Hi, I've got a new product for you. Contract assemblers who screw small appliances together want a hand-held electric screwdriver that gets its screws automatically: a feeder on the bench takes loose screws from the bag and blows them one at a time through a hose to the tool. Today people pick up every screw by hand. These customers own the machines, run them every shift and pay for repairs, so their own fitter has to be able to replace whatever wears or breaks, with ordinary hand tools. I expect about 400 a year, and I'd like it to cost us no more than €1,200 to build.

The first version handles one screw: M3 x 10 pan head, 5.5 mm across the head, 2.4 mm high, PH1 recess. We need a screw driven every 2.5 seconds, 1,000 screws per filling, and a tightening torque the operator can set anywhere from 0.4 to 1.0 N m. It also has to back a bad screw out. The tool hangs from a balancer all day, so keep it under 1 kg. It must reach work standing upright on the bench 0.6 m in front of the feeder.

The feeder gets a bench space 300 mm wide and 550 mm deep, hoses not counted, under a shelf at 400 mm, and it gets filled right there. One person carries it between benches, so 15 kg at most. It's used indoors, in the dry. Power is 230 V through a normal IEC C13 cord, 120 W on average in running. Shop air comes in an 8 mm tube at 6 bar and sometimes sags to 4. Customers already stock bits with a 4 mm half-moon shank, so use those.

# The design

**What the screw and the shift demand**

The screw is 12.4 mm long overall and 5.5 mm across. In a 6.2 mm bore it can't turn over, so a screw that enters shank first arrives shank first. That fixes the hose at 8 x 6.2 mm.

The cycle has 2.5 s. Ten millimetres of M3 thread is 20 turns, which takes 1.1 s at 1,100 rpm. The rest must fit in what remains. For strength I take 1.3 N m at the bit, above the highest setting, and a push of 100 N from the operator.

**Sorting loose screws**

A filling of 1,000 screws at 0.8 g weighs 0.8 kg, and the feeder has to stir and sort all of it.

For sorting I compare a vibrating bowl with a drum. The bowl's spiral track has to be fitted to the screw by hand on each machine, and it still needs a straight rail after it. The drum is built from cut, bent and machined pieces, all made alike, which suits the price. Eight leaning scoops lift screws and drop them over a slotted rail, where they hang by their heads. The hopper floor falls 30 degrees; dry screws slide from about 24.

At 20 rpm the drum makes 160 scoops a minute for 24 screws. If the whole filling hung at the drum's inner radius, it would need 0.8 kg x 9.81 x 0.058 m = 0.46 N m. The gearmotor gives 0.5 N m through 46 to 138 teeth, about 1.4 N m after losses. A shaft behind the drum would need another plate there. Three ball bearings in a groove of the rim hold it from the hopper's own plate, 0.4 mm away, too narrow for a 3 mm shank. A crank on the pinion (8 mm throw, 16 mm arm) rocks a brush 30 degrees each way, so wrongly lying screws are swept off without a second motor.

**Moving screws along, then letting one go**

Two hardened stainless blades stand 3.3 mm apart and carry each head on 1.1 mm per side. Between hopper and escapement the rail holds 82.6 / 5.5 = 15 screws as a buffer. A bought vibrator shakes it by 0.15 mm each way, inside a 0.4 mm gap to the slider. A strip 0.3 mm over the heads stops them climbing.

A plain slider with a fixed slot would carry a screw over the outlet, where it would go on hanging by its head. So the slider carries a forked gate, and a slanted slot in the cover draws that back 7 mm during the 15 mm stroke. The screw then drops. The slider returns, covers the outlet, and an air pulse sends the screw off. The 16 mm cylinder gives 80 N at 4 bar, 60 N on the way back, against a light slider running dry.

**A nose that gets out of the bit's way**

The screw enters the nose from the side, at 25 degrees, so the bit must first be above that opening. With the nose out, the bit clears it by 4.6 mm. With the nose drawn in, the bit stands about 11 mm out of the jaws. Together that takes a 50 mm stroke.

A spring-loaded nose would make the operator press against it for every screw. A 10 mm pen cylinder draws it back instead, with (78.5 - 12.6) mm² x 0.4 MPa = 26 N at 4 bar. The bit, in a 20 mm bronze sleeve, is the second guide. Two sprung jaws hold the head on a cone, with almost 5 mm of shank showing for the operator to aim.

**Torque that doesn't depend on stopping a rotor**

An inline driver suits a tool that hangs upright. Its 28 mm brushed motor gives 17 mN m per ampere. One planetary stage of 4 to 1 would need about 16 A for 1.0 N m. Two stages, 16 to 1 with 15% lost, need 1.0 / (0.017 x 16 x 0.85) = 4.3 A.

Limiting the current alone would be cheaper, but the rotor stores about ½ x 1.6e-6 kg m² x (1,840 rad/s)² = 2.7 J. At 0.4 N m that takes nearly seven radians to absorb, far more than a hard joint gives. So a mechanical clutch sets the torque. Both stages share one ring gear, held only by two sprung balls in 30 degree notches. Six turns of the torque nut take the spring from 21 to 80 N. At 80 N the balls hold 80 x 11.9 mm x 0.96 = 0.91 N m (the factor is for a 30 degree flank, with friction of 0.17 there and at the ball hole's wall), rubbing on the ring's back adds 0.15 to 0.2, and the ring carries 15/16 of the output: 1.1 to 1.2 N m. The same sum gives 0.3 at the low end. A Hall sensor sees the balls lift, and the motor is braked.

The operator's push goes through a circlip and spacer into the lower bearing. The motor pinion stands 0.6 mm clear of the first carrier, so none of it reaches the motor.

**Pieces for 400 a year**

- Cover and panels are 1.2 mm sheet, laser cut and folded, with no tooling. The top steps from 215 to 245 mm, because the hopper needs the height.
- The base is 8 mm aluminium and carries everything. It weighs 2.0 kg; in steel it would be 5.7 kg and take the whole machine past 15 kg.
- Hopper plates are laser-cut aluminium, drilled in jigs and dowelled to the base.
- Gate, slider, jaws, bit and the driver's gears are steel, hardened or tempered where screws and balls rub.
- Only the two grip shells and the lever justify moulds. All three are ABS. The shells have 1 degree of draft, and their vents lean 3 degrees so that the mould needs no slides.
- Motors, cylinders, valves, vibrator, sensors, hinges and power supplies are bought.

**Hoses, wires and mains**

Feed hose, two 4 mm air lines and the driver cable form one taped bundle. A clip under the base takes the pull. Behind the cabinet it makes a loop of slack, for the reach. The last loop hangs free to follow the nose. Separate supplies give 24 V to the feeder and 32 V to the driver. Live tabs and terminals are covered, and base, panels and cover are each earthed. Plugs that would do harm if swapped fit nowhere else.

**Building it and keeping it running**

Feet, vibrator, carrier and front plate go on the base first, then rail and trough. The drum comes as a unit on its plate, followed by brush, escapement, air parts, electrics, panels and cover. The escapement has 1 mm of setting each way, to meet the rail by feeler gauge.

A hatch on two screws opens the escapement, its speed controls and the regulator knob. Lifting a sleeve 3 mm frees the bit. Each jaw hangs on one screw. The motor unscrews from the gear case on its plate once the shells are off.

**Check against the brief**

- Bench space: met. 256 mm wide, of 300; 456 mm deep from air inlet to opened lid, of 550; 257 mm high, about 331 mm while the lid swings, of 400, with 147 mm over the opening for filling.
- Feeder under 15 kg: 11.5 kg for the whole machine, an estimate; to be weighed.
- Tool under 1 kg: about 0.7 kg, an estimate; to be weighed.
- A screw every 2.5 s: to be tested. Driving 1.1 s with little load on the bit, slider 0.2, nose 0.1 and flight about 0.2 leave 0.9 s for the hand. A screw that needs 0.6 N m all the way takes 1.6 s and leaves 0.4 s; if that proves too short, the driver needs a stronger motor.
- 1,000 screws: about 1,200 estimated under the rail; to be tested.
- 0.4 to 1.0 N m: 0.3 to 1.2 calculated. It depends on friction, so to be tested.
- Backing screws out: a switch reverses the bit, and the clutch holds alike both ways. But the next screw waits in the jaws: it must be pulled out first, and the controller must then send no other. No wire tells it of the switch, so this needs a command on the touch screen, which isn't shown.
- 0.6 m reach: met in front of the service panel, for work 0.1 m high; the brief gives no height, so the buyer must confirm it. The cable has 1.17 m free, but the bundle leaves its clip rearward and needs 0.19 m to turn round at R 60, and 0.14 m to bend over the tool's head. The other 0.84 m rises 0.54 m: 0.34 for the upright tool, 0.05 for the extended nose, 0.05 for the bend and 0.1 for the work. That gives √(0.84² - 0.54²) = 0.64 m, and the bend spans 0.09 m more: 0.73 m from the clip, 0.67 m from the hood. The shortest way round the cabinet has 0.3 m less and would reach only 0.52 m, even with nose, bend and work left out; hence the loop of slack. To the right of the feeder it reaches almost 0.9 m.
- 120 W average: met. The driver takes 83 W at 0.6 N m, which slows it to about 770 rpm, but for 1.6 s in every 2.5, so 53 W on average. With at most 36 W for the feeder (24 V, 1.5 A) that is 89 W, about 104 W with the supplies' losses.
- Every shift: not shown. At 0.6 N m the driver motor's winding makes 2.6² x 3.9 = 26 W of heat while it runs, so its temperature and brush life have to be tested.
- 8 mm tube and IEC cord: met, by an 8 mm push-in fitting and a C14 inlet.
- Stocked half-moon bits: to be checked. The chuck takes the 4 mm shank, but the bits must be 116 mm long, with their groove 14.5 mm from the end. The buyer has to say whether theirs are; otherwise the spindle must change, and for much shorter bits the nose too.
- Air down to 4 bar: to be tested. The cylinders still give at least 60 and 26 N, but the blow needs a trial.
- Repair with hand tools: not yet met for the brush's bushes and the gate's pin, which are pressed in and need spare units too (front and mouth plate with bush, gate with pin). Otherwise met piece by piece for bit, jaws and escapement, and by spare units where pieces are pressed or soldered in. Guide sleeve, feed pipe, spindle bearings, motor pinion and the second stage's sun gear need a press, and the lever switch, driver socket, cable plug, drum motor, alarm lamp and line socket a soldering iron, so we sell them ready fitted: nose block with sleeve, nose body with feed pipe, gear case with spindle, bearings and Hall sensor, first carrier with sun gear and pins, driver motor with pinion and leads, handle board with both switches, driver socket, drum motor, alarm lamp and line socket each with its leads, driver cable with its plug. The cable's other end has its contacts crimped on but the housing loose, which is too wide for the gland; they click in by hand. These units are held by screws, nuts, threads and plugs, and the motor's pinion passes through the hole in its plate. Each costs the customer more than the worn piece alone.
- €1,200: not costed; a priced parts list must settle it before release. Untooled sheet, the drum, bought drives and slide-free moulds serve it.

Weak spots still open: at its highest setting the clutch asks for 5.2 A from a 4.7 A supply, for a moment; the supply must be shown to stand that, or be larger. The rail overhangs its carrier by 161 mm, and its sideways stiffness needs a trial; should it sway, it gets thicker blades. The vibrator is bolted hard to the base, so the whole machine takes its shake; if it wanders on the bench, the base needs more mass. There is no separate emergency stop, nor a lid switch for the drum: the mains switch stops motors and valves, and the air is vented by its own valve. A risk assessment must settle both. Another screw size needs new rail, gate and jaw parts.

design.py (build123d, millimetres) builds the pieces and their assembly, and ends with product, the parts list, where each made piece names the folder of its shop programs. Its other words: bodies: what moves as one, the first standing still; joins: how the copies of a body hold; joints: a tree, each at 0 in the pose drawn; stops: copies that meet at the end of a range; loops: pins that close a linkage; couples: gears, screws, belts and cables; followers: pushed along until they touch; springs: their two ends; cables: drawn only; order: each copy with the way it comes from, and how far; show: about six seconds of the product at work; along: threaded on before the wire is fixed; planet: wheels on a carrier; yearly: how many are made in a year; spec: the ratings, loads, sizes and flows of such a product; drives: what moves each axis; tools: tool points with their payload. Part 1 of 5:

FILE: design.py
"""Handheld blow-feed screwdriving machine, tooled for M3 x 10 pan head screws: a drum feeder in a stepped cabinet, and an electric driver with an air-driven nose."""

import functools
import math
from bisect import bisect
from collections import namedtuple
from itertools import accumulate

from build123d import *


# ---------------------------------------------------------------- sizes: the screw that is fed
FED_HEAD_H = 2.4  # M3 pan head, 5.5 across
RAIL_GAP = 3.3
FEED_BORE = 6.2
FEED_HOSE = 8
AIR_HOSE = 4
DRIVER_CABLE = 6

# ---------------------------------------------------------------- sizes: cabinet
WIDTH, LENGTH = 250, 370
FOOT_H, FOOT_TOP_D, FOOT_D = 50, 34, 27  # a stock foot
FEET = [(x, y) for y in (22, LENGTH - 22) for x in (-101, 101)]
SHEET, PLATE = 1.2, 8
EDGE_BREAK = 0.25  # on the cut edges of cover, panels and base that a hand meets
INSIDE = WIDTH / 2 - SHEET
DECK = FOOT_H + PLATE
LOW_TOP, HIGH_TOP = 215, 245
STEP_Y, STEP_ANGLE = 155, 65
STEP_TOP_Y = STEP_Y + (HIGH_TOP - LOW_TOP) / math.tan(math.radians(STEP_ANGLE))
HOOD, SKIRT = 25, 6  # how far the cover stands before the service panel, at its top and at its foot
EDGE_Z = FOOT_H + PLATE / 2  # the screws in the base plate's edges
PANEL_SCREWS_X = (-75, 75)
COVER_SCREWS_Y = (13, LENGTH - 13)
PANEL_FLANGE, PANEL_PLAY = 16, 0.3
PANEL_STUD_Y, PANEL_STUD_SLOT = 10, (9, 6)  # studs under the cover drop into the panels' flanges and hold their tops
STUD_L, STUD_FLANGE, STUD_FLANGE_T = 8, 5.5, 1  # ISO 13918 PT, M4
INLET_AT, INLET_CUT, INLET_SCREWS = (-96, 76), (27.5, 32), 36  # IEC 60320 C14 with fuse drawer
ROCKER_AT, ROCKER_CUT = (-97, 120), (22, 28.5)
SOCKET_AT, SOCKET_D = (-25, 69), 12  # GX12
LAMP_AT, LAMP_D = (83, 179), 16
AIR_AT = (71, 74)
G18, G18_PITCH, G14, G14_PITCH = 9.73, 0.907, 13.16, 1.337  # ISO 228 G1/8 and G1/4
GAUGE_Y, GAUGE_Z, GAUGE_HOLE = 127, 143, 44
SCREEN_AT, SCREEN_CUT, SCREEN_SCREWS = (96, 196), (36, 48), 60
FAR_VENT, FAR_VENTS = (28, 3), [(x, z) for x in (-100, 100) for z in range(83, 148, 8)]  # behind the two supplies
HATCH_AT, HATCH_SIZE, HATCH_R, HATCH_LAP, HATCH_T = (114, 167), (116, 70), 8, (14, 6), 3  # in the left side
FRAME_W, FRAME_Y0, FRAME_Y1, FRAME_H, FRAME_EDGE = 142, 217, 330, 8, 1
LID_W, LID_Y0, LID_Y1, LID_T, LID_PLAY, LID_LEDGE = 116, 233, 309, 4, 0.5, 4
FINGER_D, FINGER_Y = 14, 244
FRAME_SCREWS = [(x, y) for x in (-65, 65) for y in (FRAME_Y0 + 8, FRAME_Y1 - 8)]
HINGE_X, HINGE_Y = (-41, 41), LID_Y1 + LID_PLAY / 2
HINGE_L, HINGE_W, HINGE_T, KNUCKLE, HINGE_HOLE_OUT, HINGE_HOLE_ALONG = 30, 24, 0.9, 3.6, 8.5, 9

# ---------------------------------------------------------------- sizes: hopper, drum and brush
FRONT_Y, MOUTH_Y = 196, 306  # the inner faces of the hopper's two plates
HOPPER_TOP, FRONT_HALF, MOUTH_LEFT = HIGH_TOP - 3, 84, -118  # the slit under the cover is narrower than a screw's shank
FRONT_SCREWS_X, MOUTH_SCREWS_X = (-60, 60), (-85, 60)
PLATE_PIN, PLATE_PIN_L, PLATE_PINS_X = 4, 16, (-45, 45)
DRUM_Z, MOUTH_R = 142, 57
TROUGH_T, TROUGH_HALF, TROUGH_FLOOR, TROUGH_PLAY, TONGUE_HALF = 1, 68, 18, 0.4, 55.8
TROUGH_SLOPE, LIP_Z = 30, 88  # dry screws slide from 24 degrees; the floor ends over the drum's scoops
TIE, TIE_Z, TIE_SCREWS = 10, 228, (25, 85)
TIE_X = TROUGH_HALF + TROUGH_T + TIE / 2
DRUM_GAP, DRUM_L, DRUM_R, DRUM_INSIDE_R, DRUM_BACK = 0.4, 36, 64, 58, 4
VANES, VANE_T, VANE_TIP_R, VANE_ROOT = 8, 3, 42, 5.5
VANE_LEAN = 60  # the tips lead, so a scoop keeps its screws until it stands over the catch wings
DRUM_MODULE, DRUM_TEETH, PINION_TEETH, DRUM_BACKLASH = 1, 138, 46, 0.15
GEAR_Y, GEAR_W = 11, 8  # behind the mouth plate's back
DRUM_GEAR_W = 6  # narrower than the pinion: the link, which lies on the pinion's face, swings past behind these teeth
ROLLER_BORE, ROLLER_D, ROLLER_W, ROLLER_Y = 6, 19, 6, 2.5  # bearing 626
TRACK_R, TRACK_PLAY, ROLLER_ANGLES = 62, 0.1, (60, 225, 315)
ROLLER_R, ROLLER_HEAD, ROLLER_HEAD_T = TRACK_R + ROLLER_D / 2, 9, 1.5
ROLLER_LIFT = 0.3  # the top roller only keeps the drum in, and leaves the acetal room to grow when warm
MOTOR_ANGLE, MOTOR_OFFSET, MOTOR_RING, MOTOR_SCREW_ANGLES = 160, 7, 31, (60, 180, 300)
GEAR_CENTRES = DRUM_MODULE * (DRUM_TEETH + PINION_TEETH) / 2
PINION_HUB, PINION_Y, PINION_SCREW_Y = 18, 1, 6
CRANK, ARM, ARM_ANGLE, ARM_HUB, ARM_END = 8, 16, 115, 14, 9
LINK_W, LINK_T, LINK_PLAY, SHOULDER_D, SHOULDER_L = 8, 3, 0.1, 4, 4
BRUSH_Z, BRUSH_SHAFT_D, BRUSH_FLAT = 220, 8, 3
BUSH_D, BUSH_FLANGE, BUSH_FLANGE_T = 11, 14, 1.5
SHAFT_PLAY, SHAFT_END = 0.6, 3.5  # from each bush to its clip's groove, since sawn tie bars and rolled plates lie between the two; from the front bush to the shaft's end
BRUSH_Y, BRUSH_L, BRUSH_SCREWS = 218, 40, (-12, 12)  # the brush sweeps up to the front plate, where a screw that lies across the rail is stopped
BRUSH_BACK, BRUSH_BACK_H, BRISTLE = 11, 10, 20
HOLDER_T = 1.5

# ---------------------------------------------------------------- sizes: rail and escapement
RAIL_Z, RAIL_H, BLADE_T, SHIM_H = 162, 20, 2, 7
SLIDER_FACE, RAIL_END_GAP, RAIL_FAR = 105, 0.4, 340
RAIL_NEAR = SLIDER_FACE + RAIL_END_GAP
RAIL_HALF = RAIL_GAP / 2 + BLADE_T
RAIL_BOLT_Z = RAIL_Z - RAIL_H + SHIM_H / 2
RAIL_SHAKE, RAIL_CLEAR = 0.15, 0.6
VIBRATOR_Y, VIBRATOR_H = 150, 60  # bolted hard to the base: the whole machine takes its reaction, so the long rail doesn't pitch
TABLE_Z = DECK + VIBRATOR_H
MOUNTS = [(x, VIBRATOR_Y + y) for x in (-16, 16) for y in (-29, 29)]
CARRIER_HALF, CARRIER_WALL, CARRIER_L, CARRIER_FOOT = 18, 14, 58, 6
CARRIER_SCREWS = [(11, -16), (11, 16)]
RAIL_BOLTS, STRIP_SCREWS = (-22, 22), [(-9, -15), (-9, 15)]
RAIL_PIN, RAIL_PIN_L, RAIL_PINS_Y = 3, 8, range(204, 295, 30)  # they make one beam of blades and shim, whose sideways mode lies well over the drive's 95 Hz
STRIP_Z, STRIP_T, STRIP_W = RAIL_Z + FED_HEAD_H + 0.3, 2, 6
WING_Y, WING_L, WING_BOLTS, WING_FLARE, WING_T = 328, 24, (-6, 6), 14, 1.5
STROKE, GATE_STROKE = 15, 7
DROP_Y = SLIDER_FACE - 3.2  # where the screw hangs in the gate
ROD_Y, ROD_Z = 94, 152
SLIDER_X0, SLIDER_X1, SLIDER_W, SLIDER_Z0 = -20.5, 20, 22, 146  # drawn back, it covers the outlet against the blow
SLIDER_TOP, SLIDE_PLAY = RAIL_Z - 0.2, 0.04
GATE_W, GATE_L, GATE_T, GATE_PIN, GATE_PIN_Y, GATE_FLARE = 10, 14, 3, 4, 94.5, 0.6
BODY_X0, BODY_X1, BODY_WALL, BODY_Z0 = -32, 46, 7, 137
BODY_Y0, BODY_Y1, BODY_TOP = SLIDER_FACE - SLIDER_W - BODY_WALL, SLIDER_FACE + BODY_WALL, RAIL_Z - 0.1
POCKET_X0, POCKET_X1, POCKET_R = SLIDER_X0 - 4, SLIDER_X1 + STROKE + 4, 3.5
COVER_T, HEAD_SLOT, CAM_PLAY = 3, 6, 0.3
BODY_SCREWS = [(x, y) for x in (-17, 41) for y in (BODY_Y0 + 3.5, BODY_Y1 - 3.5)]
CYLINDER_BOLTS = [(ROD_Y - 10, ROD_Z - 10), (ROD_Y + 10, ROD_Z - 10)]
STAND_X0, STAND_X1, STAND_TOP, STAND_BOLT_Z = -28, 34, 156, 141.5
STAND_BOLTS_X, STAND_SCREWS_X = (-10, 28), (-18, 24)
SETTING = 1  # each way, in x, y and z: the escapement is set to the rail with a feeler gauge and a screw in both slots, then tightened
OUTLET_D, OUTLET_L, OUTLET_SPIGOT, OUTLET_SPIGOT_L, BLOW_DOWN, BLOW_FLAT = 24, 24, 10, 6, 7, 11
BLOW_JET, PORT_DEPTH, PORT_THREAD, FITTING_THREAD = 2, 10, 8.5, 6  # the jet is too small to catch a screw's tip
RING_SENSOR_Z, RING_SENSOR_SCREWS = 78, (-7, 7)
BEAM_Z, FORK, FORK_T, FORK_GAP, FORK_DEPTH, FORK_TIP = RAIL_Z + FED_HEAD_H / 2, 26, 7.4, 13, 10, 2.5  # the rail sensor's light passes between rail and strip, through the heads
RAIL_SENSOR_SCREWS = [(-9.75, 16), (9.75, 16)]  # from the beam

# ---------------------------------------------------------------- sizes: air and electrics in the cabinet
REGULATOR_X, REGULATOR_HALF, REGULATOR_SEAT, REGULATOR_NECK = 72, 20, 18, 30
BRACKET_T, BRACKET_X, BRACKET_W, BRACKET_SCREWS = 2, 48, 44, [(37, GAUGE_Y - 8), (37, GAUGE_Y + 14)]
DRAIN_HOLE = 12  # under the filter's bowl
MANIFOLD_X0, MANIFOLD_X1, MANIFOLD_Y, MANIFOLD_H = -108, -23, 138, 22
MANIFOLD_SCREWS = [(-103, MANIFOLD_Y), (-29, MANIFOLD_Y - 15), (-29, MANIFOLD_Y + 15)]
VALVES_X, VALVE_H, VALVE_PORTS, FEED_PORT_X = (-50, -69, -88), 27, (-8, 8), -31
SUPPLY_T, SUPPLY_24, SUPPLY_32 = 30, (-104, 246, 99, 82, 74), (104, 251, 159, 97, 117)  # x, y, length, height, screws apart
TERMINAL_COVER_T, TERMINAL_PITCH = 3, 9.5
BOARD_T, BOARD_AT, BOARD_SIZE, STANDOFF = 1.6, (2, 39), (104, 48), 6
BOARD_HOLES = [(x * (BOARD_SIZE[0] / 2 - 4), y * (BOARD_SIZE[1] / 2 - 4)) for x in (-1, 1) for y in (-1, 1)]
BOARD_Z = DECK + STANDOFF
BOARD_PLUGS = {  # JST series, x, y on the board; the two supplies, the drum motor and the 5 V screen each have a plug that fits nowhere else
    "supply": ("XA", -37, 19), "nose valve": ("XH", -27.5, 19), "blow valve": ("XH", -18, 19), "escapement valve": ("XH", -8.5, 19), "drum motor": ("PH", 1, 19),
    "vibrator": ("XH", 10.5, 19), "lamp": ("XH", 20, 19), "screen": ("PH", 32.5, 19),
    "driver supply": ("VH", -36, -19), "driver": ("XH", -19.5, -19), "line socket": ("XH", -2, -19), "terminal": ("XH", 11.5, -19), "rail sensor": ("XH", 24, -19), "ring sensor": ("XH", 35, -19)}
VH_PITCH, XH_PITCH = 3.96, 2.5
EARTH_POINTS, TAG_T, TAG_L, TOOTHED_T = {"mains": (-112, 62), "service panel": (-112, 84), "cover": (-112, 106), "far panel": (80, 354)}, 0.8, 15, 0.5
SERVICE_STUD, FAR_STUD, COVER_STUD = (-62, 104), (72, 104), (30, 160)  # earth studs
GLAND_AT, TERMINAL_AT, TERMINAL_SCREWS = (-70, 28), (-36, 10), (-13, 13)
FEED_GROMMET_AT, FEED_GROMMET_HOLE = (STROKE - 3.5, DROP_Y - 2.8), 20  # the feed hose starts its bend above the base
AIR_GROMMET_AT, AIR_GROMMET_HOLE = (-78, 52), 16  # near the mains parts: no finger passes beside its two hoses
P_CLIP_AT, P_CLIP_D, P_CLIP_T, P_CLIP_W, P_CLIP_SCREW = (74, 40), 16, 1.4, 12, 16  # at the bundle's start: all the rest follows the hand
WIRE_HOLE_AT, WIRE_HOLE = (-60, 12), 8

# ---------------------------------------------------------------- sizes: handpiece (z from the bit's tip; +x to the cylinder, -y to the lever)
TIP_AT, LEAN, LEAN_TOWARD = (275, 122, 0.3), 30, 79
SHELL_WALL, SHELL_Z0, SHELL_Z1, SHELL_SPIGOT, SHELL_SPIGOT_D = 1.8, 151, 330, 4, 32.6
SHELL_ROWS = [  # z, y0, y1, x0, x1, fullness, parting
    (SHELL_Z0, -18, 18, -18, 18, 2.05, 0), (156, -18, 18, -18, 18, 2.05, 0), (166, -17.5, 17.5, -17, 17, 2.05, 0), (212, -17.5, 17.5, -17, 17, 2.05, 0),
    (234, -18.5, 17.5, -17.5, 17.5, 2.05, 0), (256, -20.5, 19, -19, 19, 2.1, 0), (280, -22, 21, -21, 21, 2.1, 0), (298, -22.5, 21.5, -21, 21, 2.1, 0),
    (311, -20, 22, -19.5, 19.5, 2.1, 0), (320, -14.5, 22.5, -17, 17, 2.1, 0), (326, -8, 22.5, -14.5, 14.5, 2.1, 0), (SHELL_Z1, -2, 22, -12, 12, 2.1, 0)]
SURROUND_ROWS = [(225, -22, 0, -11.5, 11.5, 3.5, 0), (240, -23.5, 0, -12, 12, 3.5, 0), (284, -25.5, 0, -12.5, 12.5, 3.5, 0), (299, -25, 0, -12, 12, 3.5, 0)]
GRIP_Z, GRIP_PITCH, GRIP_RIBS, GRIP_R, GRIP_SWEEP, GRIP_FLARE, GRIP_SHIFT, GRIP_TILT = 161, 5.8, 10, 2.6, 16.7, 0.5, 0.5, 14
VENT_Z, VENT_PITCH, VENTS, VENT_W, VENT_L, VENT_ANGLE, VENT_MID_Y, VENT_OUT = 292, 4.5, 4, 1.8, 11.4, 20, -1.5, 7
PIERCE_X = (12, 19, 24)  # from the parting: where the steel of a vent or the bail's hole ends, has the opening's size, and begins
SHELL_SCREWS, SHELL_SCREW_SEAT = [(-10, 258), (-6.5, 318)], 5
LEVER_Z0, LEVER_Z1, LEVER_W, LEVER_RIM, LEVER_WALL, LEVER_PLAY = 231, 293, 16, -16.5, 1.6, 0.3
LEVER_ROWS = [(z, -LEVER_W / 2, LEVER_W / 2, -h, h, 4, 0) for z, h in ((LEVER_Z0, 11), (244, 12), (262, 13), (280, 13), (LEVER_Z1, 12.5))]
LEVER_PIN, LEVER_PIN_Y, LEVER_PIVOT_Z, LEVER_STOP_Z, LEVER_TRAVEL = 2.5, -19.5, 287, 250, 3
LEVER_NUB_Z, LEVER_NUB_Y, LEVER_SPRING_Z, LEDGE_Y = 270, -14, 242, -9
HANDLE_BOARD, HANDLE_BOARD_AT, HANDLE_BOARD_X = (24, 42), (3, 285), 3
HANDLE_BOARD_HOLES, HANDLE_PLUGS = [(-8, 17), (4, -17)], {"cable": (7.5, 10.5), "motor": (-1, -10), "sensor": (-3, -17.5)}
REVERSE_Y, REVERSE_Z, REVERSE_TRAVEL = 15, 279, 3
PLUG_Y, PLUG_D, PLUG_FLATS, PLUG_WALL, BOOT_LEAN = 10.5, 16, 15, 2.5, 16  # GX16
BAIL_WIRE, BAIL_Y, BAIL_Z, BAIL_HALF, BAIL_TANG, BAIL_LEG, BAIL_LEAN = 1.5, 1, 315, 21, 5, 38, 11
BAIL_BEND, BAIL_SHOULDER, BAIL_EYE, BAIL_NECK = 2.5, 16, 7.5, 160
CASE_D, CASE_BORE, CASE_Z0, CASE_Z1, CASE_THREAD_TOP = 30, 27.2, 118, 187, 146  # M30 x 1
PLATE_THREAD, PLATE_THREAD_Z = 28, 182  # M28 x 0.75, for the motor plate
WEB_Z0, WEB_Z1, WEB_BORE = 131, 160, 13
BEARING_BORE, BEARING_D, BEARING_W, BEARING_FIT = 8, 16, 5, 0.008  # bearing 688
SPACER_D, SPACER_L, CIRCLIP_GROOVE, CIRCLIP_W, CIRCLIP_T = 10, 1.5, 7.6, 0.9, 0.8  # DIN 471, 8
PEG_D, PEG_Z, PEG_DEPTH = 5, 155, 3
CLUTCH_R, CLUTCH_BALL, CLUTCH_ANGLES, NOTCH_RAMP, NOTCH_DEPTH = 11.9, 3, (90, 270), 30, 0.8
CLUTCH_PIN_L, MAGNET_L, SHORT_PIN_L = 20, 2, 8  # stacked under each ball
CLUTCH_HOLE = CLUTCH_BALL + 0.1  # the magnets slide in it after hard anodising
HALL_Z, HALL_W, HALL_T, HALL_POCKET_L, LEAD_NOTCH = 148.5, 3, 1.2, 11, 4
MODULE, SUN_TEETH, PLANET_TEETH, RING_TEETH, BACKLASH = 0.4, 18, 18, 54, 0.05
STAGE = 1 + RING_TEETH / SUN_TEETH
PLANET_R, PLANET_ANGLES, PLANET_W, PLANET_PIN, PLANET_PIN_L = MODULE * (SUN_TEETH + PLANET_TEETH) / 2, (0, 120, 240), 6, 3, 8
RING_D, RING_Z, RING_L, RING_PLAY = 27, WEB_Z1 + 0.1, 20, 0.3
WEB_FACE = RING_Z - RING_PLAY  # the motor plate, screwed home, leaves the ring gear free to slip
CARRIER_D, CARRIER_T, END_PLAY = 20, 3, 0.1
FLANGE_TOP = WEB_Z1 + 1 + CARRIER_T  # the spindle's flange is the second carrier
CARRIER_Z = FLANGE_TOP + PLANET_W + 3 * END_PLAY
STAGE_1_Z, STAGE_2_Z = CARRIER_Z + CARRIER_T + END_PLAY, FLANGE_TOP + END_PLAY
MOTOR_PINION_Z = CARRIER_Z + CARRIER_T + 0.6  # the operator's push lifts the spindle by the play of clip and bearing, and must not reach the motor
SUN_SHANK, SUN_PILOT, SUN_PILOT_L = 5, 3, 2.5
RING_WASHER_T, RING_WASHER_BORE = 0.5, 9
MOTOR_PLATE_Z, MOTOR_Z = RING_Z + RING_L + RING_WASHER_T, CASE_Z1 + 1
MOTOR_D, MOTOR_L, MOTOR_SHAFT, MOTOR_BOSS, MOTOR_SCREWS = 27.7, 43, 3.17, 8, 16
SPINDLE_Z0, SPINDLE_NOSE, SPINDLE_STEP = 96, 7, 112
BIT_D, BIT_L, BIT_FLAT, BIT_FLAT_L = 4, 116, 0.5, 6  # 4 mm half-moon shank
TIP_D, TIP_CONE, TIP_WING, TIP_RISE = 1.27, 26.5, 0.4, 5.75  # ISO 8764 PH1, for the ISO 4757 H1 recess: the core is 1.0 at the tip and 1.3 at the depth of an M3 head
TIP_ROOT, TIP_CUTTER, TIP_L = 0.5, 4, 6.5
CHUCK_BALL_SEAT = 1.55  # the drill's point leaves two lips, which keep a ball in when the bit is out
CHUCK_BALL, CHUCK_BALL_Z, DRIVE_PIN, DRIVE_PIN_Z = 2, 101.5, 2, 113.5
SPOT_FACE_D, SPOT_FACE_X = 4, 2.8  # the drive pin's hole lies off the axis, and starts on this flat
SLEEVE_D, SLEEVE_Z0, SLEEVE_Z1, SLEEVE_RECESS, SLEEVE_STEP, SNAP_WIRE = 11, 97, 109, 8.4, 99.5, 0.8
NUT_D, NUT_Z0, NUT_Z1, NUT_FLOOR, NUT_HOLE, NUT_TAPER, FLUTES, FLUTE_D, FLUTE_DEPTH = 36, 104, 130, 3, 12, 4, 24, 4, 0.7
NECK_D, NECK_Z0 = 35, 133
GATE_SCAR_ROOM = 1  # in the neck ring, under the ends of the shells' spigots
WASHER_T = 1.5
CLAMP_T, CLAMP_WALL, CLAMP_GAP, CYLINDER_X, CYLINDER_D = 12, 3.5, 1, 33, 12
BIG_CAP, SMALL_CAP = (21.5, 25.5, 8), (9, 12)  # screws from the middle, half width, thickness of the lugs
NOSE_STROKE, CYLINDER_Z0, CYLINDER_Z1, CYLINDER_CAP, CYLINDER_PORTS = 50, 79, 185, 12, (85, 180)
BLOCK_X0, BLOCK_X1, BLOCK_W, BLOCK_Z0, BLOCK_Z1, BLOCK_CHAMFER = -9, 15, 21, 54, 87, (-5, 68)
LUG_W, LUG_T, BLOCK_BORE, LOCK_Z, GUIDE_L, BLOCK_SCREWS = 12, 7, 8, 60, 20, [(10, -6), (10, 6)]
NOSE_HALF, NOSE_Z0, NOSE_SHANK_L, NOSE_CORE, NOSE_NECK, NOSE_BORE = 7, 28, 12, 4.3, 5.2, 4.3
CHEEK = [(7, NOSE_Z0), (10.5, 37), (10.5, 43), (NOSE_NECK, 48), (NOSE_NECK, BLOCK_Z0)]
FEED_Z, FEED_ANGLE, PIPE_D, PIPE_FROM, PIPE_SEAT, PIPE_TO = 33.5, 25, 8, 16, 21, 44
STEM_FROM, STEM_D, BARB_D, BARB_L, HOSE_WALL, HOSE_TO = 26, 7.2, 7.8, 4, 0.8, 52  # the hose is stretched over the pipe's stem
JAW_W, JAW_SLOT, JAW_PIVOT, JAW_MOUTH, JAW_SEAT_Z, JAW_SPRING_Z = 7.8, 8, (7.5, 40), 3.2, 17, 45
JAW_TIP_Z, JAW_TIP_W = 11.5, 5
JAW_OUTLINE = [(0, JAW_TIP_Z), (3, JAW_TIP_Z), (5, 15), (5, 21), (11.5, 36), (12.5, 47.5), (5.9, 47.5), (4.7, 41), (4.7, 27.5), (0, 27.5)]
JAW_PIN, JAW_PIN_L = 3, NOSE_HALF + JAW_SLOT / 2  # the shoulder of its screw seats on the far cheek
JAW_OPEN, JAW_RANGE = 2.9, 12  # the bit holds the jaws open by JAW_OPEN
JAW_POCKET_D, JAW_POCKET_Y, NOSE_POCKET_Y = 3.4, 10, 3.4
PRESS, RUN = 0.02, 0.04  # interference and running play, on the diameter
PIN_PRESS, LEAD_IN = 0.015, 0.3  # under an m6 dowel; the chamfer at the mouth of a reamed hole
CLINCH_HOLE, PLAIN_WASHER_T, HEAVY_WASHER_T = 4.2, 0.8, 1.6  # self-clinching nut M3; ISO 7089 and DIN 7349, M4
COILS = {  # wire, outside diameter, active coils, free length
    "clutch": (2.4, 25, 3, 24), "chuck": (0.6, 10, 7, 28), "lever": (0.4, 4.5, 12, 24), "jaw": (0.4, 3, 7, 9)}

# ---------------------------------------------------------------- features
UP, DOWN, RIGHT, LEFT, BACK, FRONT = (0, 0, 1), (0, 0, -1), (1, 0, 0), (-1, 0, 0), (0, 1, 0), (0, -1, 0)
PITCH = {2: 0.4, 2.5: 0.45, 3: 0.5, 4: 0.7, 5: 0.8, 6: 1, 12: 1.5, G18: G18_PITCH}
TAP_DRILL = {2: 1.6, 2.5: 2.05, 3: 2.5, 4: 3.3, 5: 4.2, 6: 5, 12: 10.5, G18: 8.8}
CLEARANCE = {2: 2.2, 2.5: 2.9, 3: 3.4, 4: 4.5, 5: 5.5}
SINK_D = 8.7  # deep, so that the screws enter the gear motor by no more than 3
Bore = namedtuple("Bore", "kind d at along depth blind lead", defaults=[False, LEAD_IN])  # kind: drill, flat, ream, seat (flat and reamed), tap, or sink (for a countersunk screw M3)


def sin(degrees):
    return math.sin(math.radians(degrees))


def cos(degrees):
    return math.cos(math.radians(degrees))


def polar(r, degrees, about=(0, 0)):
    return about[0] + r * cos(degrees), about[1] + r * sin(degrees)


def at(point, z=UP, x=None):
    """A place with its z and x axes."""
    return Location(Plane(tuple(point), x_dir=tuple(x or (BACK if abs(Vector(z).X) > 0.9 else RIGHT)), z_dir=tuple(z)))


def block(x0, x1, y0, y1, z0, z1, mode=Mode.ADD):
    with Locations(((x0 + x1) / 2, (y0 + y1) / 2, (z0 + z1) / 2)):
        Box(abs(x1 - x0), abs(y1 - y0), abs(z1 - z0), mode=mode)


def rod(d, z0, z1, place=Location(), mode=Mode.ADD):
    with Locations(place * Pos(0, 0, (z0 + z1) / 2)):
        Cylinder(d / 2, abs(z1 - z0), mode=mode)


def outline(points, plane=Plane.XY):
    with BuildSketch(plane) as sketch:
        with BuildLine():
            Polyline(*points, close=True)
        make_face()
    return sketch.sketch


def hexagon(flats, z0, z1, place=Location(), mode=Mode.ADD):
    extrude(outline([polar(flats / 2 / cos(30), a) for a in range(0, 360, 60)], Plane(place * Pos(0, 0, z0))), z1 - z0, dir=Plane(place).z_dir, mode=mode)


def turned(profile, place=Location(), mode=Mode.ADD):
    """Revolves a closed profile of (radius, z)."""
    frame = Plane(place)
    revolve(outline(profile, Plane(frame.origin, x_dir=frame.x_dir, z_dir=-frame.y_dir)), Axis(frame.origin, frame.z_dir), mode=mode)


def tube(bore, outside, z0, z1, edge=0.3):
    """The profile of a ring with broken outer edges."""
    r = outside / 2
    return [(bore / 2, z0), (r - edge, z0), (r, z0 + edge), (r, z1 - edge), (r - edge, z1), (bore / 2, z1)]


def drilled_depth(hole):
    """A blind hole is drilled three pitches past its thread, or 1 past the reamer."""
    return hole.depth + hole.blind * {"tap": 3 * PITCH.get(hole.d, 1), "ream": 1}.get(hole.kind, 0)


def drill_size(hole):
    return TAP_DRILL[hole.d] if hole.kind == "tap" else round(hole.d - 0.2, 1) if hole.kind in ("ream", "seat") else hole.d


def mouth_size(hole):
    return {"sink": SINK_D, "ream": hole.d + 2 * hole.lead, "seat": hole.d + 2 * hole.lead}.get(hole.kind, hole.d)


def bore(holes):
    """Cuts a table of holes; blind ones end in the drill's point."""
    for hole in holes:
        r, core, deep = hole.d / 2, drill_size(hole) / 2, drilled_depth(hole)
        point = [(core, hole.depth), (core, deep)] * (deep > hole.depth) + [(0, deep + core * 0.6)] if hole.blind and hole.kind not in ("flat", "seat") else [(0, hole.depth)]
        wide = mouth_size(hole) / 2
        mouth = [(wide, 0), (r, wide - r)] if wide > r else [(r, 0)]
        turned([(0, 0), *mouth, (r, hole.depth), *point], at(hole.at, hole.along), Mode.SUBTRACT)


def through(kind, d, places, thickness):
    return [Bore(kind, d, (x, y, thickness), DOWN, thickness) for x, y in places]


def folded(line, t, plane):
    """The section of a bent sheet that lies to the left of a line of corners; inner bend radius t."""
    ways = [(Vector(b) - Vector(a)).normalized() for a, b in zip(line, line[1:])]
    pairs = list(zip([ways[0], *ways], [*ways, ways[-1]]))
    other = [Vector(p) + Vector(-(a + b).Y, (a + b).X) * (t / (1 + a.dot(b))) for p, (a, b) in zip(line, pairs)]
    with BuildSketch(plane) as section:
        with BuildLine():
            Polyline(*line, *reversed(other), close=True)
        make_face()
        for near, far, (a, b) in list(zip(line, other, pairs))[1:-1]:
            left = a.cross(b).Z > 0
            fillet(section.vertices().sort_by_distance(Vector(near))[0], 2 * t if left else t)
            fillet(section.vertices().sort_by_distance(far)[0], t if left else 2 * t)
    return section.sketch


def tooth_points(module, teeth, backlash, tip=1.0, root=1.25):
    """For each tooth: root, pitch and tip point of its two involute flanks. The first tooth lies on +x."""
    pitch, base = module * teeth / 2, module * teeth / 2 * cos(20)
    involute = lambda r: math.degrees(math.tan(a := math.acos(min(base / r, 1))) - a)
    half = lambda r: math.degrees((math.pi * module / 2 - backlash) / 2 / pitch) + involute(pitch) - involute(r)
    radii = (pitch - root * module, pitch, pitch + tip * module)
    return [[polar(r, 360 * k / teeth + side * half(r)) for side in (-1, 1) for r in radii[::-side]] for k in range(teeth)]


def gear(module, teeth, backlash, z):
    points = tooth_points(module, teeth, backlash)
    edges = [edge for p, q in zip(points, points[1:] + points[:1])
             for edge in (Edge.make_three_point_arc(*p[:3]), Edge.make_line(p[2], p[3]), Edge.make_three_point_arc(*p[3:]), Edge.make_line(p[5], q[0]))]
    return Pos(0, 0, z) * Face(Wire(edges))


# ---------------------------------------------------------------- lofted bodies
def section(x, y0, y1, z0, z1, n, mid, slope, side):
    """The outline across X at x: y0 to y1 wide at height mid, z0 to z1 high. n: 2 an ellipse, 3 full, 6 nearly square; (above, below) if they differ. Both halves lean in from mid by slope, the draft."""
    y, half, edges = (y0 + y1) / 2, (y1 - y0) / 2, []
    for high, power in zip((z1 - mid, z0 - mid), n if isinstance(n, tuple) else (n, n)):
        if abs(high) < 1e-6:
            edges.append(Edge.make_line((x, y1, mid), (x, y0, mid)))
            continue
        lean = min(slope * abs(high), 0.6 * half)
        turns = [k * math.pi / 400 for k in range(401)]
        rise = [abs(math.sin(t)) ** (2 / power) if 0 < k < 400 else 0 for k, t in enumerate(turns)]
        fine = [Vector(x, y + (half - lean * r) * math.copysign(abs(math.cos(t)) ** (2 / power), math.cos(t)), mid + high * r) for t, r in zip(turns, rise)]
        run = [0, *accumulate((b - a).length for a, b in zip(fine, fine[1:]))]
        spots = [(bisect(run, s := run[-1] * k / 12) - 1, s) for k in range(1, 12)]
        points = [fine[0], *(fine[i] + (fine[i + 1] - fine[i]) * ((s - run[i]) / (run[i + 1] - run[i])) for i, s in spots), fine[-1]]
        ways = [Vector(0, -lean, way * high).normalized() * (run[-1] / 12) for way in (1, -1)]
        edges.append(Edge.make_spline(points, ways, parameters=list(range(13)), scale=False))
    return Wire([edges[side < 0], Edge.make_line((x, y0, mid), (x, y1, mid))] if side else edges)


def rounded(s, depth, how):
    """Rows that close the end s over depth: a "dome", a barrel about "y" or "z" (which narrows at its tip, for draft), or "flat" with an edge of that radius."""
    x, y0, y1, z0, z1, n, mid = s
    y, out = (y0 + y1) / 2, []
    for f in (0.12, 0.2, 0.3, 0.4, 0.5, 0.6, 0.7, 0.8, 0.87, 0.93, 0.97, 0.99, 1):
        fy, fz = {"dome": (f, f), "y": (1, f), "z": (f, 1 - (1 - f) ** 4 * 1.3), "flat": (1, 1)}[how]
        edge = abs(depth) * (1 - f) * (how == "flat")
        out.append((x + depth * (1 - math.sqrt(1 - f * f)), y + (y0 - y) * fy + edge, y + (y1 - y) * fy - edge, mid + (z0 - mid) * fz + edge, mid + (z1 - mid) * fz - edge, n, mid))
    return out


def even(rows):
    """Rows at even steps, on curves that pass through the given ones and never overshoot them: a loft through uneven sections bulges."""
    flat = [(*r[:5], *(r[5] if isinstance(r[5], tuple) else (r[5], r[5])), r[6]) for r in rows]
    steps = [math.hypot(b[0] - a[0], max(abs(v - u) for u, v in zip(a[1:5], b[1:5]))) for a, b in zip(flat, flat[1:])]
    rates = [[(v - u) / h for u, v in zip(a, b)] for a, b, h in zip(flat, flat[1:], steps)]
    slopes = [rates[0], *([2 * p * q / (p + q) if p * q > 0 else 0 for p, q in zip(a, b)] for a, b in zip(rates, rates[1:])), rates[-1]]
    out, count = [], min(max(round(sum(steps) / 15), 20), 40)
    for i in range(count):
        s, k = i * sum(steps) / (count - 1), 0
        while k < len(steps) - 1 and s > steps[k]:
            s, k = s - steps[k], k + 1
        t, h = s / steps[k], steps[k]
        r = [(1 + 2 * t) * (1 - t) ** 2 * a + t * (1 - t) ** 2 * h * p + t * t * (3 - 2 * t) * b + t * t * (t - 1) * h * q for a, b, p, q in zip(flat[k], flat[k + 1], slopes[k], slopes[k + 1])]
        out.append((*r[:5], (r[5], r[6]), r[7]))
    return out


def laid(rows, wall, start, end, past):
    rows = [(*r[:5], r[5] if len(r) > 5 else 2.5, r[6] if len(r) > 6 else (r[3] + r[4]) / 2) for r in rows]
    if wall:
        slope = lambda k, i: (rows[min(k + 1, len(rows) - 1)][i] - rows[max(k - 1, 0)][i]) / (rows[min(k + 1, len(rows) - 1)][0] - rows[max(k - 1, 0)][0])
        rows = [(r[0], *(r[i] + wall * math.hypot(1, slope(k, i)) * (1 if i % 2 else -1) for i in range(1, 5)), *r[5:]) for k, r in enumerate(rows)]
    for way, how in ((1, start), (-1, end)):
        first, rest = (rows[0], rows[1:]) if way > 0 else (rows[-1], rows[-2::-1])
        first = (first[0] + way * (wall if how else -past * bool(wall)), *first[1:])
        rows = ((rounded(first, way * max(how[0] - wall, 1), how[1]) if how else [first]) + rest)[::way]
    return even(rows)


def body(rows, wall=0.0, start=None, end=None, side=0, past=1.0, draft=1.5, at=Plane.XY):
    """A smooth solid along X through rows (x, y0, y1, z0, z1, n, mid); n and mid may be left off; mid = z0 (a flat bottom) is for solid bodies with square or dome ends only.
    start, end: (depth, "dome", "y", "z" or "flat") closes that end inside the first or last x, round or with an edge radius, and the next row lies further in than depth; None cuts it square and leaves it open.
    With wall: the room inside, which runs past an open end. side: 1 or -1 gives only what lies above or below mid; a room then reaches 1 past it, so that a half shell is the one less the other. at: where X, Y and Z lie."""
    rows = [(*r[:6], r[6] - side * bool(wall)) for r in laid(rows, wall, start, end, past)]
    near = [(rows[max(k - 1, 0)], rows[min(k + 1, len(rows) - 1)]) for k in range(len(rows))]
    steep = [min(math.hypot(1, max(abs(b[1] - a[1]), abs(b[2] - a[2])) / (b[0] - a[0])), 4) for a, b in near]
    return Solid.make_loft([at * section(*r, math.tan(math.radians(draft)) * s, side) for r, s in zip(rows, steep)])


# ---------------------------------------------------------------- cabinet
def supply_screws(supply):
    return [(supply[0], supply[1] + s * supply[4] / 2) for s in (-1, 1)]


PLATE_SCREWS = [*[(x, FRONT_Y - PLATE / 2) for x in FRONT_SCREWS_X], *[(x, MOUTH_Y + PLATE / 2) for x in MOUTH_SCREWS_X]]
PLATE_PINS = [(x, y) for y in (FRONT_Y - PLATE / 2, MOUTH_Y + PLATE / 2) for x in PLATE_PINS_X]
STAND_SCREWS = [(x, BODY_Y0 - PLATE / 2) for x in STAND_SCREWS_X]
P_CLIP_HOLE = (P_CLIP_AT[0] - P_CLIP_SCREW, P_CLIP_AT[1])
STANDOFFS = [(BOARD_AT[0] + x, BOARD_AT[1] + y) for x, y in BOARD_HOLES]
TERMINAL_HOLES = [(TERMINAL_AT[0] + x, TERMINAL_AT[1] + 1.5) for x in TERMINAL_SCREWS]
BASE_HOLES = [
    *through("tap", 6, FEET, PLATE), *through("tap", 12, [GLAND_AT], PLATE), *through("tap", 4, [*MOUNTS, *MANIFOLD_SCREWS, *BRACKET_SCREWS, *EARTH_POINTS.values(), P_CLIP_HOLE], PLATE),
    *through("tap", 3, STANDOFFS + TERMINAL_HOLES, PLATE), *through("drill", CLEARANCE[4], PLATE_SCREWS, PLATE), *[Bore("ream", PLATE_PIN - PIN_PRESS, (x, y, 0), UP, PLATE) for x, y in PLATE_PINS],
    *through("drill", CLEARANCE[3], supply_screws(SUPPLY_24) + supply_screws(SUPPLY_32), PLATE), *through("drill", WIRE_HOLE, [WIRE_HOLE_AT], PLATE),
    *[Bore("tap", 3, (x, y, PLATE / 2), way, 8, True) for x in PANEL_SCREWS_X for y, way in ((SHEET, BACK), (LENGTH - SHEET, FRONT))],
    *[Bore("tap", 3, (x, y, PLATE / 2), way, 8, True) for y in COVER_SCREWS_Y for x, way in ((INSIDE, LEFT), (-INSIDE, RIGHT))]]


def make_base_plate(holes=BASE_HOLES):
    with BuildPart() as plate:
        with BuildSketch():
            with Locations((0, LENGTH / 2)):
                RectangleRounded(2 * INSIDE, LENGTH - 2 * SHEET, 2)
            with Locations(FEED_GROMMET_AT):
                Circle(FEED_GROMMET_HOLE / 2, mode=Mode.SUBTRACT)
            with Locations(AIR_GROMMET_AT):
                Circle(AIR_GROMMET_HOLE / 2, mode=Mode.SUBTRACT)
            with Locations((REGULATOR_X, GAUGE_Y)):
                Circle(DRAIN_HOLE / 2, mode=Mode.SUBTRACT)
            with Locations(*STAND_SCREWS):
                SlotCenterToCenter(2 * SETTING, 4 + 2 * SETTING, rotation=90, mode=Mode.SUBTRACT)
        extrude(amount=PLATE)
        bore(holes)
    return plate.part


COVER_LINE = [(LENGTH, HIGH_TOP), (STEP_TOP_Y, HIGH_TOP), (STEP_Y, LOW_TOP), (-HOOD, LOW_TOP)]
FILL_AT, FILL_SIZE = (0, (LID_Y0 + LID_Y1) / 2), (LID_W - 2 * LID_LEDGE, LID_Y1 - LID_Y0 - 2 * LID_LEDGE)


def make_cover_top():
    with BuildPart() as top:
        extrude(folded(COVER_LINE, SHEET, Plane.YZ), INSIDE, both=True)
        with BuildSketch(Plane.XY.offset(HIGH_TOP)):
            with Locations(FILL_AT):
                RectangleRounded(*FILL_SIZE, 4)
            with Locations(*FRAME_SCREWS):
                Circle(CLEARANCE[2.5] / 2)
        extrude(amount=-SHEET, mode=Mode.SUBTRACT)
    return top.part


HATCH_SCREWS = [(HATCH_AT[0] + s * (HATCH_SIZE[0] + HATCH_LAP[0]) / 2, HATCH_AT[1]) for s in (-1, 1)]
HOOD_EDGE, FAR_EDGE = [COVER_LINE[-1], (-SKIRT, FOOT_H)], [(LENGTH, FOOT_H), COVER_LINE[0]]


def cover_side(gauge):
    with BuildPart() as side:
        with BuildSketch() as blank:
            Polygon(HOOD_EDGE[1], FAR_EDGE[0], *COVER_LINE, align=None)
            fillet(blank.vertices().sort_by_distance((STEP_TOP_Y, HIGH_TOP))[0], 2 * SHEET)
            fillet(blank.vertices().sort_by_distance((STEP_Y, LOW_TOP))[0], SHEET)
            with Locations(*[(y, EDGE_Z) for y in COVER_SCREWS_Y]):
                SlotOverall(6, CLEARANCE[3], mode=Mode.SUBTRACT)
            if gauge:
                with Locations((GAUGE_Y, GAUGE_Z)):
                    Circle(GAUGE_HOLE / 2, mode=Mode.SUBTRACT)
            else:
                with Locations(HATCH_AT):
                    RectangleRounded(*HATCH_SIZE, HATCH_R, mode=Mode.SUBTRACT)
                with Locations(*HATCH_SCREWS):
                    Circle(CLINCH_HOLE / 2, mode=Mode.SUBTRACT)
        extrude(amount=SHEET)
    return side.part


def make_right_side():
    return cover_side(gauge=True)


def make_left_side():
    return cover_side(gauge=False)


def make_hatch():
    """Through its opening a hand reaches the escapement, the three speed controls and the regulator's knob, with the cover on."""
    with BuildPart() as hatch:
        with BuildSketch():
            with Locations(HATCH_AT):
                RectangleRounded(*[size + 2 * lap for size, lap in zip(HATCH_SIZE, HATCH_LAP)], HATCH_R)
            with Locations(*HATCH_SCREWS):
                Circle(CLEARANCE[3] / 2, mode=Mode.SUBTRACT)
        extrude(amount=HATCH_T)
    return hatch.part


def panel_line(top):
    return [(SHEET, FOOT_H), (SHEET, top - 2 * SHEET - PANEL_PLAY), (PANEL_FLANGE, top - 2 * SHEET - PANEL_PLAY)]


def panel_rim(top):
    """The three cut edges of a panel's face, up to its bend."""
    half, bend = INSIDE - PANEL_PLAY, top - 3 * SHEET - PANEL_PLAY
    return [(-half, bend), (-half, FOOT_H), (half, FOOT_H), (half, bend)]


def panel_blank(top):
    with BuildPart() as panel:
        extrude(folded(panel_line(top), SHEET, Plane.YZ), INSIDE - PANEL_PLAY, both=True)
        with BuildSketch(Plane.XY.offset(top)):
            with Locations(*[(x, PANEL_STUD_Y) for x in PANEL_SCREWS_X]):
                SlotOverall(*PANEL_STUD_SLOT)
        extrude(amount=-3 * SHEET, mode=Mode.SUBTRACT)
    return panel.part


def make_service_panel():
    blank = panel_blank(LOW_TOP)
    with BuildPart() as panel:
        add(blank)
        with BuildSketch(Plane.XZ):
            with Locations(INLET_AT):
                RectangleRounded(*INLET_CUT, 1)
                with GridLocations(INLET_SCREWS, 0, 2, 1):
                    Circle(CLEARANCE[3] / 2)
            with Locations(ROCKER_AT):
                Rectangle(*ROCKER_CUT)
            for place, d in ((SOCKET_AT, SOCKET_D + 0.2), (LAMP_AT, LAMP_D + 0.2), (AIR_AT, 13.4), *[((x, EDGE_Z), CLEARANCE[3]) for x in PANEL_SCREWS_X]):
                with Locations(place):
                    Circle(d / 2)
        extrude(amount=-SHEET, mode=Mode.SUBTRACT)
    return panel.part


def make_far_panel():
    blank = panel_blank(HIGH_TOP)
    with BuildPart() as panel:
        add(blank)
        with BuildSketch(Plane.XZ):
            with Locations((-SCREEN_AT[0], SCREEN_AT[1])):
                RectangleRounded(*SCREEN_CUT, 1)
                with GridLocations(0, SCREEN_SCREWS, 1, 2):
                    Circle(CLEARANCE[3] / 2)
            with Locations(*[(x, EDGE_Z) for x in PANEL_SCREWS_X]):
                Circle(CLEARANCE[3] / 2)
            with Locations(*FAR_VENTS):
                SlotOverall(*FAR_VENT)
        extrude(amount=-SHEET, mode=Mode.SUBTRACT)
    return panel.part


def hinge_holes(side):
    return [(x + k * HINGE_HOLE_ALONG, HINGE_Y + side * HINGE_HOLE_OUT) for x in HINGE_X for k in (-1, 1)]


FRAME_HOLES = [*through("tap", 2.5, hinge_holes(1), FRAME_H), *[Bore("drill", 1.75, (x, y, 0), UP, 6.3, True) for x, y in FRAME_SCREWS]]
LID_HOLES = through("drill", CLEARANCE[2.5], hinge_holes(-1), LID_T)


def make_lid_frame(holes=FRAME_HOLES):
    with BuildPart() as frame:
        with BuildSketch():
            with Locations((0, (FRAME_Y0 + FRAME_Y1) / 2)):
                RectangleRounded(FRAME_W, FRAME_Y1 - FRAME_Y0, 3)
            with Locations(FILL_AT):
                RectangleRounded(*FILL_SIZE, 4, mode=Mode.SUBTRACT)
        extrude(amount=FRAME_H)
        with BuildSketch(Plane.XY.offset(FRAME_H)):
            with Locations(FILL_AT):
                RectangleRounded(LID_W + 2 * LID_PLAY, LID_Y1 - LID_Y0 + 2 * LID_PLAY, 3.5)
        extrude(amount=-LID_T, mode=Mode.SUBTRACT)
        chamfer(frame.edges().group_by(Axis.Z)[-1], FRAME_EDGE)
        bore(holes)
    return frame.part


def make_lid(holes=LID_HOLES):
    with BuildPart() as lid:
        with BuildSketch():
            with Locations(FILL_AT):
                RectangleRounded(LID_W, LID_Y1 - LID_Y0, 3)
            with Locations((0, FINGER_Y)):
                Circle(FINGER_D / 2, mode=Mode.SUBTRACT)
        extrude(amount=LID_T)
        bore(holes)
    return lid.part


BRACKET_TOP = GAUGE_Z + REGULATOR_SEAT - DECK
BRACKET_LINE = [(BRACKET_X - 18, 0), (BRACKET_X + BRACKET_T, 0), (BRACKET_X + BRACKET_T, BRACKET_TOP), (REGULATOR_X + 22, BRACKET_TOP)]


def make_regulator_bracket():
    with BuildPart() as bracket:
        extrude(folded(BRACKET_LINE, BRACKET_T, Plane.XZ), BRACKET_W / 2, both=True)
        rod(REGULATOR_NECK + 0.4, 0, BRACKET_T, Pos(REGULATOR_X, 0, BRACKET_TOP), Mode.SUBTRACT)
        for x, y in BRACKET_SCREWS:
            rod(CLEARANCE[4], 0, BRACKET_T, Pos(x, y - GAUGE_Y), Mode.SUBTRACT)
    return bracket.part


# ---------------------------------------------------------------- hopper, drum and brush
DRUM_AT = (0, DRUM_Z)
PINION_AT = polar(GEAR_CENTRES, MOTOR_ANGLE, DRUM_AT)
MOTOR_AT = polar(MOTOR_OFFSET, MOTOR_ANGLE, PINION_AT)
MOTOR_HOLES = [polar(MOTOR_RING / 2, MOTOR_ANGLE + 180 + a, MOTOR_AT) for a in MOTOR_SCREW_ANGLES]
ROLLERS_AT = [polar(ROLLER_R + ROLLER_LIFT * (a < 180), a, DRUM_AT) for a in ROLLER_ANGLES]
CRANK_AT, ARM_AT = polar(CRANK, MOTOR_ANGLE - 45, PINION_AT), polar(ARM, ARM_ANGLE, (0, BRUSH_Z))
LINK_L = math.dist(CRANK_AT, ARM_AT)
MOUTH_BACK = MOUTH_Y + PLATE


def foot_holes(places):
    return [Bore("tap", 4, (x, DECK, PLATE / 2), BACK, 10, True) for x in places]


HOPPER_HOLES = [*through("drill", CLEARANCE[4], [(-TIE_X, TIE_Z), (TIE_X, TIE_Z)], PLATE), *[Bore("drill", PLATE_PIN + 0.1, (x, DECK, PLATE / 2), BACK, PLATE_PIN_L - PLATE + 1, True) for x in PLATE_PINS_X]]
FRONT_HOLES = [*HOPPER_HOLES, *through("ream", BUSH_D, [(0, BRUSH_Z)], PLATE), *foot_holes(FRONT_SCREWS_X), *through("tap", 3, [(x, BEAM_Z + z) for x, z in RAIL_SENSOR_SCREWS], PLATE)]
MOUTH_HOLES = [*HOPPER_HOLES, Bore("ream", BUSH_D, (0, BRUSH_Z, 0), UP, PLATE), *foot_holes(MOUTH_SCREWS_X), *through("drill", 4.1, ROLLERS_AT, PLATE),
               *through("drill", 12.3, [PINION_AT], PLATE), *[Bore("sink", CLEARANCE[3], (x, y, 0), UP, PLATE) for x, y in MOTOR_HOLES]]
SILL_DROP = TROUGH_T + TROUGH_PLAY  # the mouth's lower half follows the underside of the trough's tongue
SILL_HALF, SILL_Z = TROUGH_FLOOR + SILL_DROP * math.tan(math.radians(22.5)), LIP_Z - SILL_DROP / cos(TROUGH_SLOPE)
SILL = [(SILL_HALF, SILL_Z), (MOUTH_R, SILL_Z + (MOUTH_R - SILL_HALF) / cos(TROUGH_SLOPE)), (MOUTH_R, DRUM_Z)]

def make_front_plate(holes=FRONT_HOLES):
    with BuildPart() as plate:
        with BuildSketch():
            with Locations((0, (DECK + HOPPER_TOP) / 2)):
                RectangleRounded(2 * FRONT_HALF, HOPPER_TOP - DECK, 2)
            with Locations((0, RAIL_Z - RAIL_H - RAIL_CLEAR)):  # the rail leaves here, and only screws that hang pass with it
                RectangleRounded(2 * (RAIL_HALF + RAIL_CLEAR), RAIL_H + FED_HEAD_H + 2 * RAIL_CLEAR, 0.5, align=(Align.CENTER, Align.MIN), mode=Mode.SUBTRACT)
        extrude(amount=PLATE)
        bore(holes)
    return plate.part


def make_mouth_plate(holes=MOUTH_HOLES):
    with BuildPart() as plate:
        with BuildSketch():
            with Locations(((MOUTH_LEFT + FRONT_HALF) / 2, (DECK + HOPPER_TOP) / 2)):
                RectangleRounded(FRONT_HALF - MOUTH_LEFT, HOPPER_TOP - DECK, 2)
            with Locations(DRUM_AT):
                Circle(MOUTH_R, arc_size=180, align=(Align.CENTER, Align.MIN), mode=Mode.SUBTRACT)
            Polygon(*SILL, *[(-x, z) for x, z in reversed(SILL)], align=None, mode=Mode.SUBTRACT)
            with Locations((-97, 110)):  # lets the supply's warm air through to the vents
                RectangleRounded(26, 66, 6, mode=Mode.SUBTRACT)
        extrude(amount=PLATE)
        bore(holes)
    return plate.part


HOPPER_L = MOUTH_Y - FRONT_Y
TIE_HOLES = [Bore("tap", 4, (0, 0, 0), UP, 10, True), Bore("tap", 4, (0, 0, HOPPER_L), DOWN, 10, True), *[Bore("drill", CLEARANCE[3], (TIE / 2, 0, z), LEFT, TIE) for z in TIE_SCREWS]]


def make_tie_bar(holes=TIE_HOLES):
    with BuildPart() as bar:
        with BuildSketch():
            Rectangle(TIE, TIE)
        extrude(amount=HOPPER_L)
        bore(holes)
    return bar.part


TROUGH_PLANE = Plane((0, 0, 0), x_dir=LEFT, z_dir=(0, cos(TROUGH_SLOPE), -sin(TROUGH_SLOPE)))  # square to the floor, which falls toward the drum
TROUGH_RISE, TONGUE_RISE = TROUGH_HALF - TROUGH_FLOOR, TONGUE_HALF - TROUGH_FLOOR
TROUGH_LINE = [(TROUGH_HALF, 160), (TROUGH_HALF, TROUGH_RISE), (TROUGH_FLOOR, 0), (-TROUGH_FLOOR, 0), (-TROUGH_HALF, TROUGH_RISE), (-TROUGH_HALF, 160)]
TONGUE_LINE = [(TONGUE_HALF, TONGUE_RISE), *TROUGH_LINE[2:4], (-TONGUE_HALF, TONGUE_RISE)]
TROUGH_SLOT_FROM = (RAIL_Z - RAIL_H - RAIL_CLEAR - LIP_Z) / sin(TROUGH_SLOPE)  # up the floor, where it meets the rail


def make_trough():
    """Its origin is the lip of its tongue, which reaches through the mouth plate: screws slide into the drum over no step or level land."""
    with BuildPart() as trough:
        extrude(folded(TROUGH_LINE, TROUGH_T, TROUGH_PLANE), 2 * HOPPER_L, both=True)
        block(-INSIDE, INSIDE, -PLATE - TROUGH_PLAY, LENGTH, -LENGTH, LENGTH, Mode.SUBTRACT)
        extrude(folded(TONGUE_LINE, TROUGH_T, TROUGH_PLANE), HOPPER_L / 2, both=True)
        block(-INSIDE, INSIDE, TROUGH_PLAY - PLATE - HOPPER_L, -TROUGH_PLAY, -10, HOPPER_TOP - LIP_Z, Mode.INTERSECT)
        with Locations(TROUGH_PLANE):
            block(-RAIL_HALF - RAIL_CLEAR, RAIL_HALF + RAIL_CLEAR, -5, 5, -2 * HOPPER_L, -TROUGH_SLOT_FROM, Mode.SUBTRACT)
        for y in TIE_SCREWS:
            rod(CLINCH_HOLE, -INSIDE, INSIDE, at((0, -PLATE - y, TIE_Z - LIP_Z), RIGHT), Mode.SUBTRACT)
    return trough.part


DRUM_TIP_R, PINION_TIP_R = DRUM_MODULE * (DRUM_TEETH + 2) / 2, DRUM_MODULE * (PINION_TEETH + 2) / 2
DRUM_GEAR_Z, TRACK_Z = GEAR_Y - DRUM_GAP, ROLLER_Y - DRUM_GAP - TRACK_PLAY
TRACK_W = ROLLER_W + 2 * TRACK_PLAY
DRUM = [(0, 0), (DRUM_R, 0), (DRUM_R, TRACK_Z), (TRACK_R, TRACK_Z), (TRACK_R, TRACK_Z + TRACK_W), (DRUM_R, TRACK_Z + TRACK_W), (DRUM_R, DRUM_L - 1), (DRUM_R - 1, DRUM_L), (0, DRUM_L)]


def make_drum():
    """z = 0 is its mouth; it turns counter-clockwise about z."""
    with BuildPart() as drum:
        turned(DRUM)
        with BuildSketch() as room:
            Circle(DRUM_INSIDE_R)
            with PolarLocations(VANE_TIP_R, VANES):
                with Locations(Rot(0, 0, -VANE_LEAN) * Pos(15, 0)):
                    SlotOverall(30, VANE_T, mode=Mode.SUBTRACT)
            fillet([v for v in room.vertices() if math.hypot(v.X, v.Y) > DRUM_INSIDE_R - 0.01 and abs(v.Y) > 0.01], VANE_ROOT)
        extrude(amount=DRUM_L - DRUM_BACK, mode=Mode.SUBTRACT)
        extrude(gear(DRUM_MODULE, DRUM_TEETH, DRUM_BACKLASH, DRUM_GEAR_Z) - Pos(0, 0, DRUM_GEAR_Z) * Face(Wire.make_circle(TRACK_R)), DRUM_GEAR_W, dir=UP)
    return drum.part


PINION_L, PINION_BORE = GEAR_Y + GEAR_W - PINION_Y, 6
PINION_CORE = [(0, 0), (PINION_HUB / 2 - 0.5, 0), (PINION_HUB / 2, 0.5), (PINION_HUB / 2, PINION_L), (0, PINION_L)]
PINION_HOLES = [Bore("tap", 3, (*polar(CRANK, 45), PINION_L), DOWN, 6, True), Bore("tap", 4, (PINION_HUB / 2, 0, PINION_SCREW_Y - PINION_Y), LEFT, PINION_HUB / 2)]


def make_pinion(holes=PINION_HOLES):
    """z = 0 is the end of its hub; the crank pin screws into its far face."""
    with BuildPart() as pinion:
        turned(PINION_CORE)
        extrude(gear(DRUM_MODULE, PINION_TEETH, DRUM_BACKLASH, PINION_L - GEAR_W), GEAR_W, dir=UP)
        rod(PINION_BORE, 0, PINION_L, mode=Mode.SUBTRACT)
        bore(holes)
    return pinion.part


ROLLER_TOP, ROLLER_SHANK_R = ROLLER_Y + ROLLER_W, (ROLLER_BORE - PRESS) / 2
ROLLER_SLEEVE = [(2, 0.3), (ROLLER_SHANK_R - 0.3, 0.3), (ROLLER_SHANK_R, 0.6), (ROLLER_SHANK_R, ROLLER_TOP), (ROLLER_HEAD / 2, ROLLER_TOP), (ROLLER_HEAD / 2, ROLLER_TOP + ROLLER_HEAD_T), (2, ROLLER_TOP + ROLLER_HEAD_T)]
ROLLER_SPACER = tube(ROLLER_BORE, ROLLER_HEAD, 0, ROLLER_Y)


def make_roller_sleeve():
    """z = 0 is the mouth plate. Its screw draws the head on to the bearing's inner ring, and that on to the spacer."""
    with BuildPart() as sleeve:
        turned(ROLLER_SLEEVE)
    return sleeve.part


def make_roller_spacer():
    with BuildPart() as spacer:
        turned(ROLLER_SPACER)
    return spacer.part


LINK_HOLES = through("ream", SHOULDER_D + LINK_PLAY, [(0, 0), (LINK_L, 0)], LINK_T)


def make_link(holes=LINK_HOLES):
    with BuildPart() as link:
        with BuildSketch():
            with Locations((LINK_L / 2, 0)):
                SlotCenterToCenter(LINK_L, LINK_W)
        extrude(amount=LINK_T)
        bore(holes)
    return link.part


ARM_HOLES = [Bore("ream", BRUSH_SHAFT_D, (0, 0, 0), UP, PLATE), *through("tap", 3, [(ARM, 0)], PLATE), Bore("tap", 3, (0, ARM_HUB / 2, PLATE / 2), FRONT, ARM_HUB / 2)]


def make_brush_arm(holes=ARM_HOLES):
    with BuildPart() as arm:
        with BuildSketch():
            Circle(ARM_HUB / 2)
            with Locations((ARM / 2, 0)):
                SlotCenterToCenter(ARM, ARM_END)
        extrude(amount=PLATE)
        bore(holes)
    return arm.part


SHAFT_Y0 = FRONT_Y - PLATE - BUSH_FLANGE_T - SHAFT_END
SHAFT_L = MOUTH_BACK + GEAR_Y + GEAR_W - SHAFT_Y0
